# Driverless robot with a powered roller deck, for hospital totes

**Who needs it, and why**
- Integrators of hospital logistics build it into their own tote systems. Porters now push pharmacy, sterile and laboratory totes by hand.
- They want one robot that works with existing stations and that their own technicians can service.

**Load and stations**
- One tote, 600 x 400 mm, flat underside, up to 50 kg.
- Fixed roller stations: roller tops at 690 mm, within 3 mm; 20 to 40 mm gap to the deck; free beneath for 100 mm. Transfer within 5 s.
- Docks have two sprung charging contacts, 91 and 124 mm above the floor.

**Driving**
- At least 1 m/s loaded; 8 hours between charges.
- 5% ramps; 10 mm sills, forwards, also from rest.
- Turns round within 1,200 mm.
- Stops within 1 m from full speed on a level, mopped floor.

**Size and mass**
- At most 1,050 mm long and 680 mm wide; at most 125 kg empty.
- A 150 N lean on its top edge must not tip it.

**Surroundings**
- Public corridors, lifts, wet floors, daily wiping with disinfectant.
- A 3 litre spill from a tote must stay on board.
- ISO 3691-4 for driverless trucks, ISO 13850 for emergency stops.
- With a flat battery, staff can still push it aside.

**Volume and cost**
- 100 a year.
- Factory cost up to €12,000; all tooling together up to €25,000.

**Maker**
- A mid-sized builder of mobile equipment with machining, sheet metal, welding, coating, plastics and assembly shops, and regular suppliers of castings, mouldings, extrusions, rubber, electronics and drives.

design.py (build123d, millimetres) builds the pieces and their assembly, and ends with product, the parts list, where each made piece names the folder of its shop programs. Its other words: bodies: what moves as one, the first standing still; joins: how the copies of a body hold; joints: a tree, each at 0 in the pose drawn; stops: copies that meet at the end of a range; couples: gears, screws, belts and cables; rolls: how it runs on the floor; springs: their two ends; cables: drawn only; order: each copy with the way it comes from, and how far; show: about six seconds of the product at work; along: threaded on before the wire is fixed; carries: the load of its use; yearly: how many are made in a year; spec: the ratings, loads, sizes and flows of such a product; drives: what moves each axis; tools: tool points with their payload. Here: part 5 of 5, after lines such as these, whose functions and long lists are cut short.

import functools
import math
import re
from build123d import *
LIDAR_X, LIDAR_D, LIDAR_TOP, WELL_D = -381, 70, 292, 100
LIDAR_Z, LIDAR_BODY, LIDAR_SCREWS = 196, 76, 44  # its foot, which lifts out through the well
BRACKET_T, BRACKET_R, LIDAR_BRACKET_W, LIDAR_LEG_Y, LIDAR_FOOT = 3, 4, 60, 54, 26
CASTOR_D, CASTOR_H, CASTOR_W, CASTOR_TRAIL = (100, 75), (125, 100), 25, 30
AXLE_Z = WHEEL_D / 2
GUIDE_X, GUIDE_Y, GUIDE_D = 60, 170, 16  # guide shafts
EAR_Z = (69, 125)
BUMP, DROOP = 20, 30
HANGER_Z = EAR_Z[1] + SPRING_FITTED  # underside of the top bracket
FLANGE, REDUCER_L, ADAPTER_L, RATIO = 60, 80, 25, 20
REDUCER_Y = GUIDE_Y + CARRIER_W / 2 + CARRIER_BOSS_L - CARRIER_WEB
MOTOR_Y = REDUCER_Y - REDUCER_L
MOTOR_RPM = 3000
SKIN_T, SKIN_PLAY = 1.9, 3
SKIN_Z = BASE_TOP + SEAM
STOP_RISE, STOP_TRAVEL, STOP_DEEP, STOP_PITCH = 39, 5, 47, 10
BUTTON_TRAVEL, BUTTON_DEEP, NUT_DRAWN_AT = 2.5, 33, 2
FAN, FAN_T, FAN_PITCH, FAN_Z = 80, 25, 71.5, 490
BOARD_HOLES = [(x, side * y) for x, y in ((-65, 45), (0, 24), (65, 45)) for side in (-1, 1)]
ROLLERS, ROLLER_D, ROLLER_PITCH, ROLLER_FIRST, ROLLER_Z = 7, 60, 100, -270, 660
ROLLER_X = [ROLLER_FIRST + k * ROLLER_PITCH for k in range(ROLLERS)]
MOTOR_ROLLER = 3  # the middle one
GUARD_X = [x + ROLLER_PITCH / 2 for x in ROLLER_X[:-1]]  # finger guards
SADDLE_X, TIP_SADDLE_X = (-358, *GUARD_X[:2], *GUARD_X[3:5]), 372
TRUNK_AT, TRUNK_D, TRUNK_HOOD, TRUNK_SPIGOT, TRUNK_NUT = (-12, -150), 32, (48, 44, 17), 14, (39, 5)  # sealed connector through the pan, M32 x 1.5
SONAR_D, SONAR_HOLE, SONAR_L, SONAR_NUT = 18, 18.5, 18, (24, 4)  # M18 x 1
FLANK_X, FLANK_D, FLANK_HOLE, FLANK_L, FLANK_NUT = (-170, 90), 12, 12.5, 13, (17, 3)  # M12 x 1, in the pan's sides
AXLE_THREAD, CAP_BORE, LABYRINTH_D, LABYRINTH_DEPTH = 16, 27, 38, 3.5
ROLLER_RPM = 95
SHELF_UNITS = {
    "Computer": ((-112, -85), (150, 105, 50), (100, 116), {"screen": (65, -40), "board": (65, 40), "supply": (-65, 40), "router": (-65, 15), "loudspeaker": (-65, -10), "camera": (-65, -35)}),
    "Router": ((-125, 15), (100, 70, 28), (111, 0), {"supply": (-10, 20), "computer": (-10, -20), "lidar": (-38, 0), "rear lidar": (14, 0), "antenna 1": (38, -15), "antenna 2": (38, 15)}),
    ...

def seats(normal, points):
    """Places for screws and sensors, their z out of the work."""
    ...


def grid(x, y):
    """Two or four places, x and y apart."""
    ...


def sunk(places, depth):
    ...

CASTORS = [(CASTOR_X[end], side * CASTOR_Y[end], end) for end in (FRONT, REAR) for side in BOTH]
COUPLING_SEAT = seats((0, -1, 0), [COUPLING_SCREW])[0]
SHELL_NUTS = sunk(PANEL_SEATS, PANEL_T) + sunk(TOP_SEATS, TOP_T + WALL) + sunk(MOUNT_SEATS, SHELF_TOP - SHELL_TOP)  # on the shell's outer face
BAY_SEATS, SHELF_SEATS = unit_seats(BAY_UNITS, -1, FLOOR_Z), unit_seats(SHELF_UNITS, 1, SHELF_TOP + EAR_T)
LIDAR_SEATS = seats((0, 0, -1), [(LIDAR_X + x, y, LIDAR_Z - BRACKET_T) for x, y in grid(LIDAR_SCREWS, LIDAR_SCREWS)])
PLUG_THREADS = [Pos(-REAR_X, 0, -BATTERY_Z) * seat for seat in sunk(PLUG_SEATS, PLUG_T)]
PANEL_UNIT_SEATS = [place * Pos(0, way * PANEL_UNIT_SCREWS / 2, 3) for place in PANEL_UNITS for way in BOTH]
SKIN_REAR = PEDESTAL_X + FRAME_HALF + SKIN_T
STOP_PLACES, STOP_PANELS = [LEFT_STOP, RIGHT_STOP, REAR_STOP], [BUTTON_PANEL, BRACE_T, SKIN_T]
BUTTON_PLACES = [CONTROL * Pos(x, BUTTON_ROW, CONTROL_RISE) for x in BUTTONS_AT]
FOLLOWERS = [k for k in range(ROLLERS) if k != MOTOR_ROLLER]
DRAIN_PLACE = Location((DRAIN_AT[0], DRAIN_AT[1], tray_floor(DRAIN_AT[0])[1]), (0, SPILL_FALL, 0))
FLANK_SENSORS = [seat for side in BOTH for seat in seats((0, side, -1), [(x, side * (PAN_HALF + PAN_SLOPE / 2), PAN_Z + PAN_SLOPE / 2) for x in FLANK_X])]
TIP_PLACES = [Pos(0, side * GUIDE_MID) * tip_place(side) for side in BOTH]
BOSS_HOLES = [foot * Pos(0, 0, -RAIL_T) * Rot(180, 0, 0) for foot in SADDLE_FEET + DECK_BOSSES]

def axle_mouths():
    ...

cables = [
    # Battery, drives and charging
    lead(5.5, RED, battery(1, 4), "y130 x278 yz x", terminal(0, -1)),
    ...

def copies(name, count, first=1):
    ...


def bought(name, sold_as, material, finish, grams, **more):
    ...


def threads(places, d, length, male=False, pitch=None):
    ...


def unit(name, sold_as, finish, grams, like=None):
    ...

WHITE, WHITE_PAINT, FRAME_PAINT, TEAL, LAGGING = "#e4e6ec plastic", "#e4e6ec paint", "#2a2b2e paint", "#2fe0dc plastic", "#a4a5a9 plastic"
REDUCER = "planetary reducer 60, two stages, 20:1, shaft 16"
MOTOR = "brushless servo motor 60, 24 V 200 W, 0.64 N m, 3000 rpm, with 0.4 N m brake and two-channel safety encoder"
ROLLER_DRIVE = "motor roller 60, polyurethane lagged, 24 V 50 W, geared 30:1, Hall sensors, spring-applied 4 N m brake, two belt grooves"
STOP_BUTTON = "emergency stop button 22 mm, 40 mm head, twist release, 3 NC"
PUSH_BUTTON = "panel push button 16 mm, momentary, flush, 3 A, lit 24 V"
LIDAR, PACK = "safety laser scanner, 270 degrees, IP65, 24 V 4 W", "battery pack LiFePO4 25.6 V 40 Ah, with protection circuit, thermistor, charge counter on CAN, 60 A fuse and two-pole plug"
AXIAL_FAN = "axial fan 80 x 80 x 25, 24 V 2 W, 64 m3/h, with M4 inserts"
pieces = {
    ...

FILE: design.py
    **bought("Reducer input", REDUCER, "steel", "ground steel", 90, threads=threads(sunk([COUPLING_SEAT], 4.75), 4, 8)),
    **bought("Motor housing", MOTOR, "aluminium", "black paint", 260), **bought("Motor stator", MOTOR, "steel and copper", "copper", 400),
    **bought("Motor front bearing", MOTOR, "bearing steel", "ground steel", 30), **bought("Motor rear bearing", MOTOR, "bearing steel", "ground steel", 12),
    **bought("Motor rotor", MOTOR, "steel", "ground steel", 290), **bought("Motor brake", MOTOR, "steel", "zinc steel", 310),
    **bought("Motor encoder", MOTOR, "PBT", "black plastic", 50),
    **bought("Tyre", "wheel band 150 x 40 x 120, polyurethane 92 Shore A on a steel ring", "polyurethane", "black plastic", 520),
    **bought("Key", "parallel key DIN6885 A 5 x 5 x 20, steel C45", "steel C45", "steel", 4),
    **bought("Round belt", "round drive belt 6 mm, endless, 325 long", "TPU", "green", 11),
    **bought("Roller sleeve", "conveyor roller sleeve, polyurethane 65 Shore A, for a 56 mm tube, 2 thick, cut 527 long", "TPU", LAGGING, 230),
    **bought("Motor roller shaft", ROLLER_DRIVE, "steel", "zinc steel", 1850, threads=threads(axle_mouths(), 8, AXLE_THREAD)),
    **bought("Motor roller tube", ROLLER_DRIVE, "stainless steel 304", LAGGING, 1200),
    **unit("Servo drive", "two-channel servo drive 24 V, 2 x 12 A, 30 A peak, with safe torque off, separate logic supply, inrush limiter, "
           "brake outputs and release input, CAN and a 5 A fused auxiliary output", "aluminium", 700),
    **unit("Contactor", "DC contactor 50 A, coil 24 V 3 W, with mirror contact", "black plastic", 190, "Contactor-1"),
    **unit("Fuse block", "fuse block 60 A with five blade fuses to 40 A and surge diode", "black plastic", 130),
    **unit("Tap fuse holder", "covered fuse holder with a 40 A through bar and two blade fuses, 7.5 A and 1 A", "black plastic", 60),
    **unit("Loudspeaker", "cased loudspeaker 8 ohm, 5 W", "black plastic", 220),
    **unit("Brake battery", "buffer module 24 V 1 A, NiMH 0.8 Ah with charger, protection and remote switch input", "#54585f paint", 450),
    **unit("Computer", "fanless computer 24 V 25 W", "#3a3c40 paint", 900),
    **unit("Router", "dual-band wireless router 24 V 5 W", "#3c5a8a paint", 220),
    **unit("Converter", "DC converter, two diode-coupled inputs 18 to 36 V, common minus, 24 V 6 A out", "aluminium", 260),
    **unit("Safety controller", "safety controller 24 V 4 W, two-channel inputs and outputs, monitored reset, safe speed and direction for two encoders", "#e8c21c plastic", 350),
    **unit("Roller card", "motor roller drive card 24 V 4 A, with brake output", "#3d7a4a plastic", 110),
    **bought("Lidar body", LIDAR, "aluminium", "black paint", 330, threads=threads([Pos(-LIDAR_X, 0, BRACKET_T - LIDAR_Z) * seat for seat in LIDAR_SEATS], 4, 10)),
    **bought("Lidar head", LIDAR, "PC", WHITE, 120),
    **bought("Battery", PACK, "steel", "#54585f paint", 10800, threads=threads(PLUG_THREADS, 4, 12)), **bought("Battery plug", PACK, "PC", "#3f62c4 plastic", 120),
    **bought("Disconnect switch", "battery disconnect switch 100 A", "PA6", "red plastic", 130),
    **bought("Breaker", "circuit breaker 32 A DC, panel mounting", "PA6", "black plastic", 80),
    **bought("Charging socket", "charging socket, two poles and pilot contact, 20 A, with hinged cap", "PA6", "black plastic", 60),
    **bought("Brake release switch", "key switch, two positions, key trapped when on, 1 NO + 2 NC, 24 V 3 A, panel mounting", "PA6", "yellow plastic", 70),
    **bought("Depth camera", "depth camera with flange, 105 x 78 degrees, USB, 5 V 3 W", "aluminium", "black paint", 120),
    **bought("Deck connector", "bulkhead connector M32 x 1.5, IP67, with gasket and hood, 24 V 5 A, signal, USB and two coaxial contacts", "PA6", "grey plastic", 65,
             threads=threads([Location()], TRUNK_D, TRUNK_SPIGOT, True, 1.5)),
    **bought("Connector nut", "gland lock nut M32 x 1.5, 39 across flats", "brass", "nickel", 22, threads=threads([Location()], TRUNK_D, TRUNK_NUT[1], False, 1.5)),
    **bought("Nose light", "LED light strip in a PVC diffuser, 10 x 3, 24 V 6 W", "PVC", TEAL, 30),
    **bought("Deck light", "LED light bar 260 x 12, 24 V 3 W", "acrylic", TEAL, 25),
    **bought("Ultrasonic sensor", "ultrasonic sensor M18 x 1, 24 V 0.5 W, bus", "PBT", "#3a3c40 plastic", 15, threads=threads([Location()], SONAR_D, SONAR_L, True, 1)),
    **bought("Flank sensor", "safety ultrasonic sensor M12 x 1, short, beam 120 x 60 degrees, two channels, 24 V 0.5 W", "PBT", "#3a3c40 plastic", 6, threads=threads([Location()], FLANK_D, FLANK_L, True, 1)),
    **bought("Flank nut", "sensor lock nut M12 x 1, 17 across flats", "brass", "nickel", 3.5, threads=threads([Location()], FLANK_D, FLANK_NUT[1], False, 1)),
    **bought("Station link", "infrared data link M18 x 1, 24 V 1 W", "PC", "#5a1515 plastic", 15, threads=threads([Location()], SONAR_D, SONAR_L, True, 1)),
    **bought("Sensor nut", "sensor lock nut M18 x 1, 24 across flats", "brass", "nickel", 8, threads=threads([Location()], SONAR_D, SONAR_NUT[1], False, 1)),
    **bought("Photo eye", "photoelectric sensor, diffuse, 24 V 0.5 W", "PBT", "#24509c plastic", 15),
    **bought("Junction box", "sensor junction box, six M8 ports and one M12 trunk, 24 V 2 A", "PBT", "#d8b21a plastic", 70),
    **bought("Antenna", "dual-band antenna with adhesive base", "ABS", "black plastic", 30),
    **bought("Fan frame", AXIAL_FAN, "PBT", "black plastic", 44, threads=threads(seats((0, 0, -1), [(x, y, 0) for x, y in grid(FAN_PITCH, FAN_PITCH)]), 4, 4)),
    **bought("Fan rotor", AXIAL_FAN, "PBT", "dark grey plastic", 30),
    **bought("Screen", "touch screen 4 inch, 24 V 3 W", "glass", "#3d3f41 plastic", 200),
    **bought("Stop button body", STOP_BUTTON, "PA6", "#b9bbc0 plastic", 14, threads=threads([Location()], 22, 13, True, 1.5)),
    **bought("Stop button head", STOP_BUTTON, "PA6", "#e2292d plastic", 14),
    **bought("Stop button nut", STOP_BUTTON, "PA6", "grey plastic", 4, threads=threads([Pos(0, 0, -NUT_DRAWN_AT)], 22, 6, False, 1.5)),
    **bought("Stop button contacts", STOP_BUTTON, "PA6", "grey plastic", 28),
    **bought("Push button", PUSH_BUTTON, "stainless steel 304", "stainless steel", 13.7, threads=threads([Location()], 16, 15, True, 1)),
    **bought("Push button cap", PUSH_BUTTON, "stainless steel 304", "#77797e paint", 2.3),
    **bought("Push button nut", PUSH_BUTTON, "brass", "nickel", 2.4, threads=threads([Pos(0, 0, -NUT_DRAWN_AT)], 16, 3, False, 1)),
}

# ---- What moves
bodies, joints, couples, stops, springs, drives = {"frame": ["Floor-1"]}, [], [], [], [], []
WHEEL_SPEED, ROLLER_SPEED = 6 * MOTOR_RPM / RATIO, 6 * ROLLER_RPM  # degrees a second
MOTOR_PARTS = ("Motor housing", "Motor stator", "Motor front bearing", "Motor rear bearing", "Motor brake", "Motor encoder")
for k, side, way in ((1, "left", -1), (2, "right", 1)):
    carrier, wheel_name, rotor = f"{side} suspension", f"{side} wheel", f"{side} rotor"
    pair, four = 2 * k - 1, 4 * k - 3
    bodies[carrier] = [f"{name}-{k}" for name in ("Wheel bracket", "Reducer housing", "Reducer seal", *MOTOR_PARTS)]
    bodies[carrier] += copies("Ball bush", 2, pair) + copies("Reducer bearing", 2, pair) + copies("Reducer screw", 4, four) + copies("Motor screw", 4, four)
    bodies[wheel_name] = [f"{name}-{k}" for name in ("Reducer output", "Hub washer", "Wheel hub", "Tyre", "Key", "Wheel end cap", "Wheel screw")]
    bodies[rotor] = [f"Motor rotor-{k}", f"Reducer input-{k}", f"Coupling screw-{k}"]
    joints += [
        {"name": carrier, "type": "slide", "on": "frame", "moves": carrier, "at": [0, way * GUIDE_Y, EAR_Z[1]], "axis": [0, 0, 1], "range": [-DROOP, BUMP]},
        {"name": wheel_name, "type": "hinge", "on": carrier, "moves": wheel_name, "at": [0, way * REDUCER_Y, AXLE_Z], "axis": [0, -1, 0]},
        {"name": rotor, "type": "hinge", "on": carrier, "moves": rotor, "at": [0, way * MOTOR_Y, AXLE_Z], "axis": [0, -1, 0]},
    ]
    couples.append({"follows": rotor, "drive": wheel_name, "ratio": RATIO, "between": [f"Reducer input-{k}", f"Reducer output-{k}"], "unit": True})
    stops += [{"joint": carrier, "at": BUMP, "between": [f"Ball bush-{2 * k}", f"Bump stop-{2 * k}"]}, {"joint": carrier, "at": -DROOP, "between": [f"Wheel bracket-{k}", f"Droop washer-{pair}"]}]
    for n, x in enumerate((-way * GUIDE_X, way * GUIDE_X), pair):
        springs.append({"copy": f"Suspension spring-{n}", "from": [carrier, [x, way * GUIDE_Y, EAR_Z[1]]], "to": ["frame", [x, way * GUIDE_Y, HANGER_Z]]})
    drives.append({"joint": wheel_name, "by": [f"Motor stator-{k}", f"Motor rotor-{k}"], "rated": 11, "peak": 20, "speed": WHEEL_SPEED, "brake": True})
CASTOR_PARTS = [[f"{name} {part}-{n}" for part in ("plate", "fork", "wheel")] for name in ("Front castor", "Castor") for n in (1, 2)]
for k, ((x, y, end), parts) in enumerate(zip(CASTORS, CASTOR_PARTS), 1):
    fork, wheel_name = f"castor {k} swivel", f"castor {k} wheel"
    bodies[fork], bodies[wheel_name] = [parts[1]], [parts[2]]
    joints += [
        {"name": fork, "type": "hinge", "on": "frame", "moves": fork, "at": [x, y, CASTOR_H[end]], "axis": [0, 0, 1]},
        {"name": wheel_name, "type": "hinge", "on": fork, "moves": wheel_name, "at": [x + CASTOR_TRAIL, y, CASTOR_D[end] / 2], "axis": [0, -1, 0]},
    ]
pulleys = {k: f"Pulley cap-{n}" for n, k in enumerate(FOLLOWERS, 1)} | {MOTOR_ROLLER: "Motor roller tube-1"}
for k, x in enumerate(ROLLER_X):
    roller = f"roller {k + 1}"
    joints.append({"name": roller, "type": "hinge", "on": "frame", "moves": roller, "at": [x, 0, ROLLER_Z], "axis": [0, 1, 0]})
    bodies[roller] = [pulleys[k]]
for n, k in sorted(enumerate(FOLLOWERS, 1), key=lambda pair: abs(pair[1] - MOTOR_ROLLER)):
    driver = k + 1 if k < MOTOR_ROLLER else k - 1
    bodies[f"roller {k + 1}"] += [f"Roller tube-{n}", f"Roller sleeve-{n}", f"Plain cap-{n}", *copies("Bearing outer ring", 2, 2 * n - 1)]
    couples.append({"follows": f"roller {k + 1}", "drive": f"roller {driver + 1}", "between": [pulleys[k], pulleys[driver]], "belt": f"Round belt-{min(k, driver) + 1}"})
CONVEYOR = f"roller {MOTOR_ROLLER + 1}"
for name, head, place, travel in [(f"stop button {k}", f"Stop button head-{k}", place, STOP_TRAVEL) for k, place in enumerate(STOP_PLACES, 1)] + [
    (f"button {k}", f"Push button cap-{k}", place, BUTTON_TRAVEL) for k, place in enumerate(BUTTON_PLACES, 1)
]:
    bodies[name] = [head]
    joints.append({"name": name, "type": "slide", "on": "frame", "moves": name, "at": list(place.position), "axis": [round(-v) for v in Plane(place).z_dir], "range": [0, travel]})
drives.append({"joint": CONVEYOR, "by": ["Motor roller shaft-1", "Motor roller tube-1"], "rated": 1.5, "peak": 4, "speed": ROLLER_SPEED, "brake": True})

# ---- Joins. The frames are MIG stitch welded and the weld bushes stud welded. Bosses, saddles and linings are bonded with methacrylate; lights, antennas,
# pads, skin seal, tip edges and lidar cap with foam tape; tyres and ball bushes with retaining compound; safety edges, splash rings and deck pan are set in adhesive sealant.
BRIDGES, SPLASH_RINGS = copies("Front castor bridge", 2) + copies("Castor bridge", 2), copies("Front splash ring", 2) + copies("Splash ring", 2)
joins = [[a, "Floor-1", "weld"] for a in (*BRIDGES, "Bulkhead-1", "Bulkhead-2", "Battery tray-1", "Rear frame-1")]
joins += [[a, "Chassis shell-1", "weld"] for a in (*BRIDGES, "Bulkhead-1", "Bulkhead-2", "Rear frame-1", *copies("Chassis weld nut", 8))]
joins += [[a, "Rear frame-1", "weld"] for a in ("Lidar shelf-1", *copies("Switch bracket", 2))]
joins += [[f"Post-{k}", f"End plate-{k + level}", "weld"] for k in range(1, 5) for level in (0, 4)]
joins += [[f"Tie bar-{2 * end + bar}", f"Post-{2 * end + post}", "weld"] for end in (0, 1) for bar in (1, 2) for post in (1, 2)]
joins += [[f"Skin lug-{k}", f"Post-{(k + 1) // 2}", "weld"] for k in range(1, 9)]
joins += [["Side tube-1", "Post-1", "weld"], ["Side tube-1", "Post-4", "weld"], ["Side tube-2", "Post-2", "weld"], ["Side tube-2", "Post-3", "weld"]]
HEAD_NUTS = {f"End plate-{plate}": copies("Frame weld nut", 2, first) for plate, first in ((5, 1), (6, 3), (8, 5), (7, 7))}
joins += [[nut, plate, "weld"] for plate, nuts in HEAD_NUTS.items() for nut in nuts]
DECK_MEMBERS = ["Cross member-1", "Cross member-2", "Front sill-1", "Rear sill-1", "Front stop-1"]
joins += [[a, rail, "weld"] for a in DECK_MEMBERS for rail in ("Left rail-1", "Right rail-1")]
joins += [[a, member, "weld"] for a in copies("Tray runner", 2) for member in copies("Cross member", 2)]
joins += [[f"Weld bush-{k}", ("Left" if k < 5 else "Right") + " slanting plate-1", "weld"] for k in range(1, 9)]
joins += [[a, "Hood-1", "glue"] for a in ("Nose light-1", *copies("Nose boss", 2))]
joins += [[ring, a, "glue"] for ring, bridge in zip(SPLASH_RINGS, BRIDGES) for a in ("Floor-1", bridge)]
joins += [["Skin seal-1", "Base top-1", "glue"], *[[a, "Base top-1", "snap"] for a in copies("Well seal", 2)]]
GUIDE_SADDLES = {hand: [*copies("Guide saddle", len(SADDLE_X), k * len(SADDLE_X) + 1), f"Tip saddle-{k + 1}"] for k, hand in enumerate(("Left", "Right"))}
for k, (hand, saddles) in enumerate(GUIDE_SADDLES.items()):
    joins += [[a, f"{hand} guide-1", "glue"] for a in (f"Deck light-{k + 1}", f"Tip safety edge-{k + 1}", f"{hand} lining-1", *saddles)]
    joins += [[a, f"{hand} lining-1", "glue"] for a in saddles] + [[f"Hood boss-{k + 1}", f"{hand} hood side-1", "glue"]]
joins += [[f"Lug pad-{k}", f"Skin lug-{k}", "glue"] for k in range(1, 9)] + [[f"Bar pad-{k}", f"Tie bar-{k}", "glue"] for k in (1, 2)]
joins += [["Deck pan-1", a, "glue"] for a in copies("Cross member", 2)] + [["Drain plug-1", "Spill tray-1", "snap"]]
joins += [[a, "Deck front-1", "glue"] for a in copies("Deck boss", 2)] + [[a, "Front stop-1", "glue"] for a in copies("Antenna", 2)]
joins += [["Lidar cap-1", "Lidar head-1", "glue"], ["Front safety edge-1", "Floor-1", "glue"], ["Rear safety edge-1", "Floor-1", "glue"]]
# The knurled inserts are melted in, not pressed cold
INSERTS = dict(zip(copies("Nose boss", 2) + copies("Hood boss", 2), copies("Hood insert", 4)))
INSERTS |= dict(zip(GUIDE_SADDLES["Left"] + GUIDE_SADDLES["Right"] + copies("Deck boss", 2), copies("Deck insert", len(BOSS_HOLES))))
joins += [[insert, host, "press"] for host, insert in INSERTS.items()]
for names, host in (
    (copies("Nose insert", 2), "Nose plate-1"), (copies("Pedestal dowel", 2), "Chassis shell-1"), (copies("Board standoff", len(BOARD_HOLES)), "Shelf-1"),
    (copies("Control nut", 2), "Left slanting plate-1"), (copies("Sill nut", 2), "Front sill-1"), (copies("Sill nut", 2, 3), "Rear sill-1"), (copies("Camera nut", 2), "Front stop-1"),
    (copies("Chassis clinch nut", len(SHELL_NUTS)), "Chassis shell-1"), (copies("Shelf nut", len(SHELF_SEATS)), "Shelf-1"),
):
    joins += [[name, host, "press"] for name in names]
for k in (1, 2):
    for n in (2 * k - 1, 2 * k):
        joins += [[f"Module dowel-{n}", f"Top bracket-{k}", "press"], [f"Bump stop-{n}", f"Guide shaft-{n}", "press"], [f"Ball bush-{n}", f"Wheel bracket-{k}", "glue"]]
    joins += [[f"Tyre-{k}", f"Wheel hub-{k}", "glue"], [f"Motor rotor-{k}", f"Reducer input-{k}", "clamp"]]
for n in range(1, ROLLERS):
    joins += [[f"Roller sleeve-{n}", f"Roller tube-{n}", "press"]] + [[f"Guard nut-{end}", f"Finger guard-{n}", "press"] for end in (n, n + len(GUARD_X))]
    for end, cap in ((2 * n - 1, f"Plain cap-{n}"), (2 * n, f"Pulley cap-{n}")):
        joins += [[cap, f"Roller tube-{n}", "press"], [f"Bearing outer ring-{end}", cap, "press"], [f"Labyrinth ring-{end}", f"Roller axle-{n}", "press"]]

# ---- Order of assembly
ABOVE, BELOW, AHEAD, BEHIND, LEFT, RIGHT = [0, 0, 1], [0, 0, -1], [-1, 0, 0], [1, 0, 0], [0, -1, 0], [0, 1, 0]


def put(names, way=None, travel=20):
    step = {"put": [names] if isinstance(names, str) else list(names)}
    return step | {"from": list(way), "travel": travel} if way else step


def along(names, *path):
    return put(names) | {"path": [list(move) for move in path]}


def group(name, steps, way, travel):
    """Built aside, then put in."""
    return [{"group": name, "steps": steps}, put("@" + name, way, travel)]


def drive_module(k, out):
    """For a tyre change the robot is jacked up by 130: with its plugs drawn and the two droop nuts off, the carrier slides down off its shafts."""
    inward, pair, four = [-v for v in out], 2 * k - 1, 4 * k - 3

    def one(*names):
        return [f"{name}-{k}" for name in names]

    carrier = [
        put(one("Wheel bracket")), put(copies("Ball bush", 2, pair), ABOVE, 60),
        put(one("Reducer housing", "Reducer seal", "Reducer output", "Reducer input") + copies("Reducer bearing", 2, pair), inward, 110),
        put(copies("Reducer screw", 4, four), out, 25),
        put(one(*MOTOR_PARTS, "Motor rotor"), inward, 30), put(copies("Motor screw", 4, four), inward, 20), put(one("Coupling screw"), ABOVE, 40),
        put(one("Hub washer"), out, 35), put(one("Key"), ABOVE, 8), *group(f"wheel {k}", [put(one("Wheel hub")), put(one("Tyre"), inward, 45)], out, 60),
        put(one("Wheel end cap"), out, 15), put(one("Wheel screw"), out, 25),
    ]
    hanger = [
        put(one("Top bracket")), put(copies("Module dowel", 2, pair), ABOVE), put(copies("Guide shaft", 2, pair), BELOW, 25), put(copies("Shaft screw", 2, pair), ABOVE),
        put(copies("Bump stop", 2, pair), BELOW, 200), put(copies("Suspension spring", 2, pair), BELOW, 200), *group(f"carrier {k}", carrier, BELOW, 155),
        put(copies("Droop washer", 2, pair), BELOW), put(copies("Droop nut", 2, pair), BELOW),
    ]
    return group(f"drive module {k}", hanger, BELOW, 230)


def follower(n):
    steps = [put(f"Roller tube-{n}"), put(f"Roller sleeve-{n}", RIGHT, 540)]
    for end, cap, way in ((2 * n - 1, f"Plain cap-{n}", LEFT), (2 * n, f"Pulley cap-{n}", RIGHT)):
        steps += [put(cap, way), put([f"Bearing outer ring-{end}", f"Bearing inner ring-{end}"], way)]
    steps += [put(f"Roller axle-{n}", RIGHT, 560), put(f"Labyrinth ring-{2 * n - 1}", LEFT, 10), put(f"Labyrinth ring-{2 * n}", RIGHT, 10)]
    return group(f"follower {n}", steps, ABOVE, 80)


def bosses(names, way):
    """Each gets its insert, and is then bonded in."""
    return [step for name in names for step in group(name.lower().replace("-", " "), [put(name), put(INSERTS[name], BELOW, 10)], way, 80)]


def guide(hand, k, out):
    inward = [-v for v in out]
    steps = [put(f"{hand} guide-1"), *bosses(GUIDE_SADDLES[hand], inward), put(f"{hand} lining-1", inward), put(f"Deck light-{k}", out, 10), put(f"Tip safety edge-{k}", Plane(TIP_PLACES[k - 1]).z_dir, 10)]
    return group(f"{hand.lower()} guide", steps, ABOVE, 140)


def side_of_hood(hand, k, out):
    return group(f"{hand.lower()} hood side", [put(f"{hand} hood side-1"), *bosses([f"Hood boss-{k}"], BELOW)], out, 100)


def stop_button(k, out):
    return [put([f"Stop button body-{k}", f"Stop button head-{k}"], out), put(f"Stop button nut-{k}", [-v for v in out])]


def finger_guard(k):
    return group(f"finger guard {k}", [put(f"Finger guard-{k}"), put(f"Guard nut-{k}", RIGHT, 5), put(f"Guard nut-{k + len(GUARD_X)}", LEFT, 5)], ABOVE, 100)


def portal(end):
    """Two posts with their end plates and tie bars."""
    a, b = 2 * end + 1, 2 * end + 2
    out = BEHIND if end else AHEAD
    heads = [step for k in (a, b) for step in group(f"head plate {k}", [put(f"End plate-{k + 4}"), put(HEAD_NUTS[f"End plate-{k + 4}"], BELOW)], ABOVE, 20)]
    return [put(f"Tie bar-{a}"), put([f"Post-{a}", f"Post-{b}"], [-v for v in out]), put(f"Tie bar-{b}", out), put([f"End plate-{a}", f"End plate-{b}"], BELOW), *heads, put(copies("Skin lug", 4, 2 * a - 1), out)]


def slanting(name, first, out, more=()):
    return group(name.lower(), [put(name + "-1"), put(copies("Weld bush", 4, first), [-v for v in out]), *more], out, 25)


def through_side(names, side, shift):
    return along(names, (0, 0, 45), (shift, 0, 0), (0, side * 200, 0))


order = [
    put("Floor-1"), put(["Bulkhead-1", "Bulkhead-2", "Battery tray-1", *BRIDGES], ABOVE),
    *group("rear frame", [put("Rear frame-1"), put("Lidar shelf-1", AHEAD), put(copies("Switch bracket", 2), BEHIND)], ABOVE, 40),
    *group("shell", [
        put("Chassis shell-1"), put(copies("Chassis clinch nut", 4) + copies("Chassis clinch nut", 2, 6), RIGHT), put(copies("Chassis clinch nut", 6, 9), LEFT),
        put(copies("Chassis weld nut", 8) + copies("Chassis clinch nut", 8, 15), BELOW),
    ], ABOVE, 200),
    # The two nuts under the front castor bridges are set afterwards with a hand squeezer.
    along("Chassis clinch nut-5", (0, 5, 0), (-200, 0, 0)), along("Chassis clinch nut-8", (0, -5, 0), (-200, 0, 0)),
    put(copies("Pedestal dowel", 2), ABOVE),
    # The edging is a cut length that is pressed on along the edge, not a closed ring
    put([*copies("Side edging", 2), "Middle edging-1"], AHEAD, 8), put([*copies("Side edging", 2, 3), "Middle edging-2", *copies("Lead edging", 2)], BEHIND, 8), put("Riser edging-1", ABOVE),
    put(SPLASH_RINGS, BELOW, 100), *[put(parts, BELOW, 100) for parts in CASTOR_PARTS], put(copies("Castor screw", 16), BELOW, 125),
    put("Front safety edge-1", AHEAD, 470), put("Rear safety edge-1", BEHIND, 470),
    *drive_module(1, LEFT), *drive_module(2, RIGHT), put(copies("Module screw", 8), ABOVE, 30),
    along("Contactor-3", (0, 0, 45), (110, 0, 0), (0, -340, 0)), through_side("Contactor-1", 1, -14), through_side("Contactor-2", 1, 4),
    through_side(["Fuse block-1", "Tap fuse holder-1"], 1, -2), through_side("Loudspeaker-1", -1, -4),
    along("Servo drive-1", (0, 0, 91), (0, -400, 0)), along("Brake battery-1", (0, 0, 52), (0, -200, 0)), put(copies("Bay screw", len(BAY_SEATS)), BELOW),
    put("Lidar bracket-1", ABOVE, 220), put(copies("Bracket screw", 4), ABOVE),
    put(["Disconnect switch-1", "Breaker-1", "Charging socket-1", "Brake release switch-1"], BEHIND, 65), put(copies("Switch screw", len(PANEL_UNIT_SEATS)), BEHIND),
    put(copies("Hood spacer", 4) + copies("Nose spacer", 2), ABOVE),
    *side_of_hood("Left", 1, LEFT), *side_of_hood("Right", 2, RIGHT), put(copies("Hood screw", 2, 3), BELOW, 35),
    put("Base top-1", ABOVE, 60), put(copies("Top screw", 4), ABOVE), put("Skin seal-1", ABOVE),
    put(["Lidar body-1", "Lidar head-1"], ABOVE, 70), put(copies("Lidar screw", 4), BELOW, 180), put("Well seal-1", ABOVE, 50), put("Lidar cap-1", ABOVE),
    *group("nose plate", [put("Nose plate-1"), put(copies("Nose insert", 2), BELOW), put(copies("Charging contact", 2), AHEAD, 30), put(copies("Contact screw", 4), BEHIND)], AHEAD, 70),
    put(copies("Nose screw", 2), BELOW, 35),
    put(copies("Rubber mount", 4), ABOVE),
    *group("shelf", [
        put("Shelf-1"), put(copies("Board standoff", len(BOARD_HOLES)), BELOW), put(copies("Shelf nut", len(SHELF_SEATS)), BELOW), put("Shelf edging-1", ABOVE),
        put([name + "-1" for name in SHELF_UNITS], ABOVE), put(copies("Shelf screw", len(SHELF_SEATS)), ABOVE, 70),
        put("Interface board-1", ABOVE), put(copies("Board screw", len(BOARD_HOLES)), ABOVE),
    ], ABOVE, 40),
    put(copies("Mount screw", 4), ABOVE),
    *group("pedestal frame", [*portal(0), put(copies("Side tube", 2), BEHIND), *group("rear portal", portal(1), BEHIND, 30)], ABOVE, 100), put(copies("Foot screw", 8), ABOVE),
    put(copies("Lug pad", 2) + copies("Lug pad", 2, 7), LEFT, 10), put(copies("Lug pad", 4, 3), RIGHT, 10), put(copies("Bar pad", 2), AHEAD, 10),
    *group("pedestal skin", [
        put("Pedestal skin-1"), *slanting("Left slanting plate", 1, LEFT, [put(copies("Control nut", 2), RIGHT)]), *slanting("Right slanting plate", 5, RIGHT, stop_button(2, RIGHT)),
        put(copies("Plate screw", 4), RIGHT), put(copies("Plate screw", 4, 5), LEFT),
    ], ABOVE, 380),
    along("Stop button contacts-2", (0, -130, 0), (300, 0, 0)),
    *group("control plate", [
        put("Control plate-1"), *stop_button(1, LEFT), put("Stop button contacts-1", RIGHT),
        put(copies("Push button", 3) + copies("Push button cap", 3), LEFT, 40), put(copies("Push button nut", 3), RIGHT, 35),
        put("Screen gasket-1", RIGHT), put("Screen-1", RIGHT, 45), put(copies("Screen screw", 4), RIGHT),
    ], LEFT, 50),
    put(copies("Control screw", 2), LEFT),
    {"group": "door", "steps": [put("Pedestal door-1"), put(["Fan frame-1", "Fan rotor-1"], AHEAD), put(copies("Fan screw", 4), BEHIND), *stop_button(3, BEHIND), put("Stop button contacts-3", AHEAD)]},
    put("@door", RIGHT, 420) | {"turn": {"at": [SKIN_REAR + SKIN_T, 0, SKIN_Z], "axis": [0, 1, 0], "angle": 18}}, put(copies("Door screw", 4), BEHIND),
    # The rear scanner and the hood's nose go in and come out with the pedestal in place.
    put(["Lidar body-2", "Lidar head-2"], ABOVE, 70), put(copies("Lidar screw", 4, 5), BELOW, 180), put("Well seal-2", ABOVE, 50),
    put(["Battery-1", "Battery plug-1"], BEHIND, 270), put(copies("Battery screw", 4) + copies("Plug screw", 2), BEHIND, 30), put(copies("Cover standoff", 4), BEHIND),
    *group("hood", [put("Hood-1"), put("Nose light-1", AHEAD, 140), *bosses(copies("Nose boss", 2), BELOW)], AHEAD, 160), put(copies("Hood screw", 2), BELOW, 35),
    *group("deck", [
        put("Left rail-1"), put(DECK_MEMBERS, RIGHT), put("Right rail-1", RIGHT), put(copies("Tray runner", 2), ABOVE),
        along(copies("Sill nut", 2), (0, 0, 5), (-70, 0, 0)), put(copies("Sill nut", 2, 3), AHEAD), put(copies("Camera nut", 2), ABOVE),
        put([*copies("Ultrasonic sensor", 2, 3), "Station link-1"], BEHIND, 25), put(copies("Sensor nut", 3, 3), AHEAD, 70), put(copies("Antenna", 2), AHEAD, 40),
        *group("pan", [
            put("Deck pan-1"), put("Deck connector-1", ABOVE), put("Connector nut-1", BELOW),
            *[put(f"Flank {part}-{k}", Plane(seat).z_dir * way) for k, seat in enumerate(FLANK_SENSORS, 1) for part, way in (("sensor", 1), ("nut", -1))],
        ], BELOW, 30),
        put("Deck bottom-1", BELOW), put(copies("Tray screw", 2), BELOW), put("Depth camera-1", BELOW), put(copies("Camera screw", 2), BELOW),
        *[step for n in range(1, ROLLERS) for step in follower(n)], put(["Motor roller shaft-1", "Motor roller tube-1"], ABOVE, 80),
        *[put(copies(name, ROLLERS, first), way) for first, way in ((1, LEFT), (ROLLERS + 1, RIGHT)) for name in ("Axle washer", "Axle screw")],
    ], ABOVE, 30),
    put(copies("Deck washer", 8), ABOVE, 110), put(copies("Deck screw", 8), ABOVE, 110),
    *[step for k in range(1, ROLLERS) for step in finger_guard(k)], put(copies("Guard screw", len(GUARD_X)), LEFT), put(copies("Guard screw", len(GUARD_X), ROLLERS), RIGHT),
    put(copies("Round belt", ROLLERS - 1)) | {"in_place": "wound"},
    put([*copies("Photo eye", 2), "Junction box-1"], RIGHT), put(copies("Eye screw", 4) + copies("Junction screw", 2), RIGHT, 35), put(copies("Rail nut", 6), LEFT),
    *group("deck front", [put("Deck front-1"), *bosses(copies("Deck boss", 2), BELOW)], ABOVE, 140),
    *guide("Left", 1, LEFT), *guide("Right", 2, RIGHT), put(copies("Guide screw", len(BOSS_HOLES)), BELOW),
    *group("tray", [put("Spill tray-1"), put("Drain plug-1", -Plane(DRAIN_PLACE).z_dir)], Plane(DRAIN_PLACE).x_dir, 740), put(copies("Thumb screw", 2), BEHIND),
    *group("rear cover", [put("Rear cover-1"), put(copies("Ultrasonic sensor", 2), BEHIND, 25), put(copies("Sensor nut", 2), AHEAD)], BEHIND, 50), put(copies("Cover screw", 4), BEHIND),
    put("Side panel-1", LEFT), put(copies("Panel screw", 7), LEFT), put("Side panel-2", RIGHT), put(copies("Panel screw", 7, 8), RIGHT),
]

PAYLOAD = 50  # kg
product = {
    "name": "Roller-deck hospital transport robot",
    "yearly": 100,
    "pieces": pieces,
    "bodies": bodies,
    "joins": joins,
    "joints": joints,
    "stops": stops,
    "couples": couples,
    "springs": springs,
    "drives": drives,
    # The tote does not turn with the rollers: its weight goes through their axles.
    "tools": [{"on": "Motor roller shaft-1", "at": [ROLLER_X[MOTOR_ROLLER], 0, ROLLER_Z + ROLLER_D / 2], "payload_kg": PAYLOAD}],
    "rolls": {"along": AHEAD, "wheels": [["left wheel", "Tyre-1"], ["right wheel", "Tyre-2"], *[[f"castor {k} wheel", parts[2]] for k, parts in enumerate(CASTOR_PARTS, 1)]]},
    "carries": [{"on": [*copies("Roller sleeve", 4), "Motor roller tube-1"], "newtons": 10 * PAYLOAD}],
    "cables": cables,
    "order": order,
    "show": [
        {"move": {"roll": -300}, "seconds": 0.8},
        {"light": True, "seconds": 0.2},
        {"move": {CONVEYOR: -900}, "seconds": 1.6, "steady": True},
        {"move": {"roll": 300}, "seconds": 1.1},
        {"move": {"roll": -300}, "seconds": 1.1},
        {"move": {CONVEYOR: 0}, "seconds": 1.6, "steady": True},
    ],
    "spec": {"grams": 100000, "size": [938, 602, 750], "volts": 25.6, "watts": 100, "run_hours": 8},
}
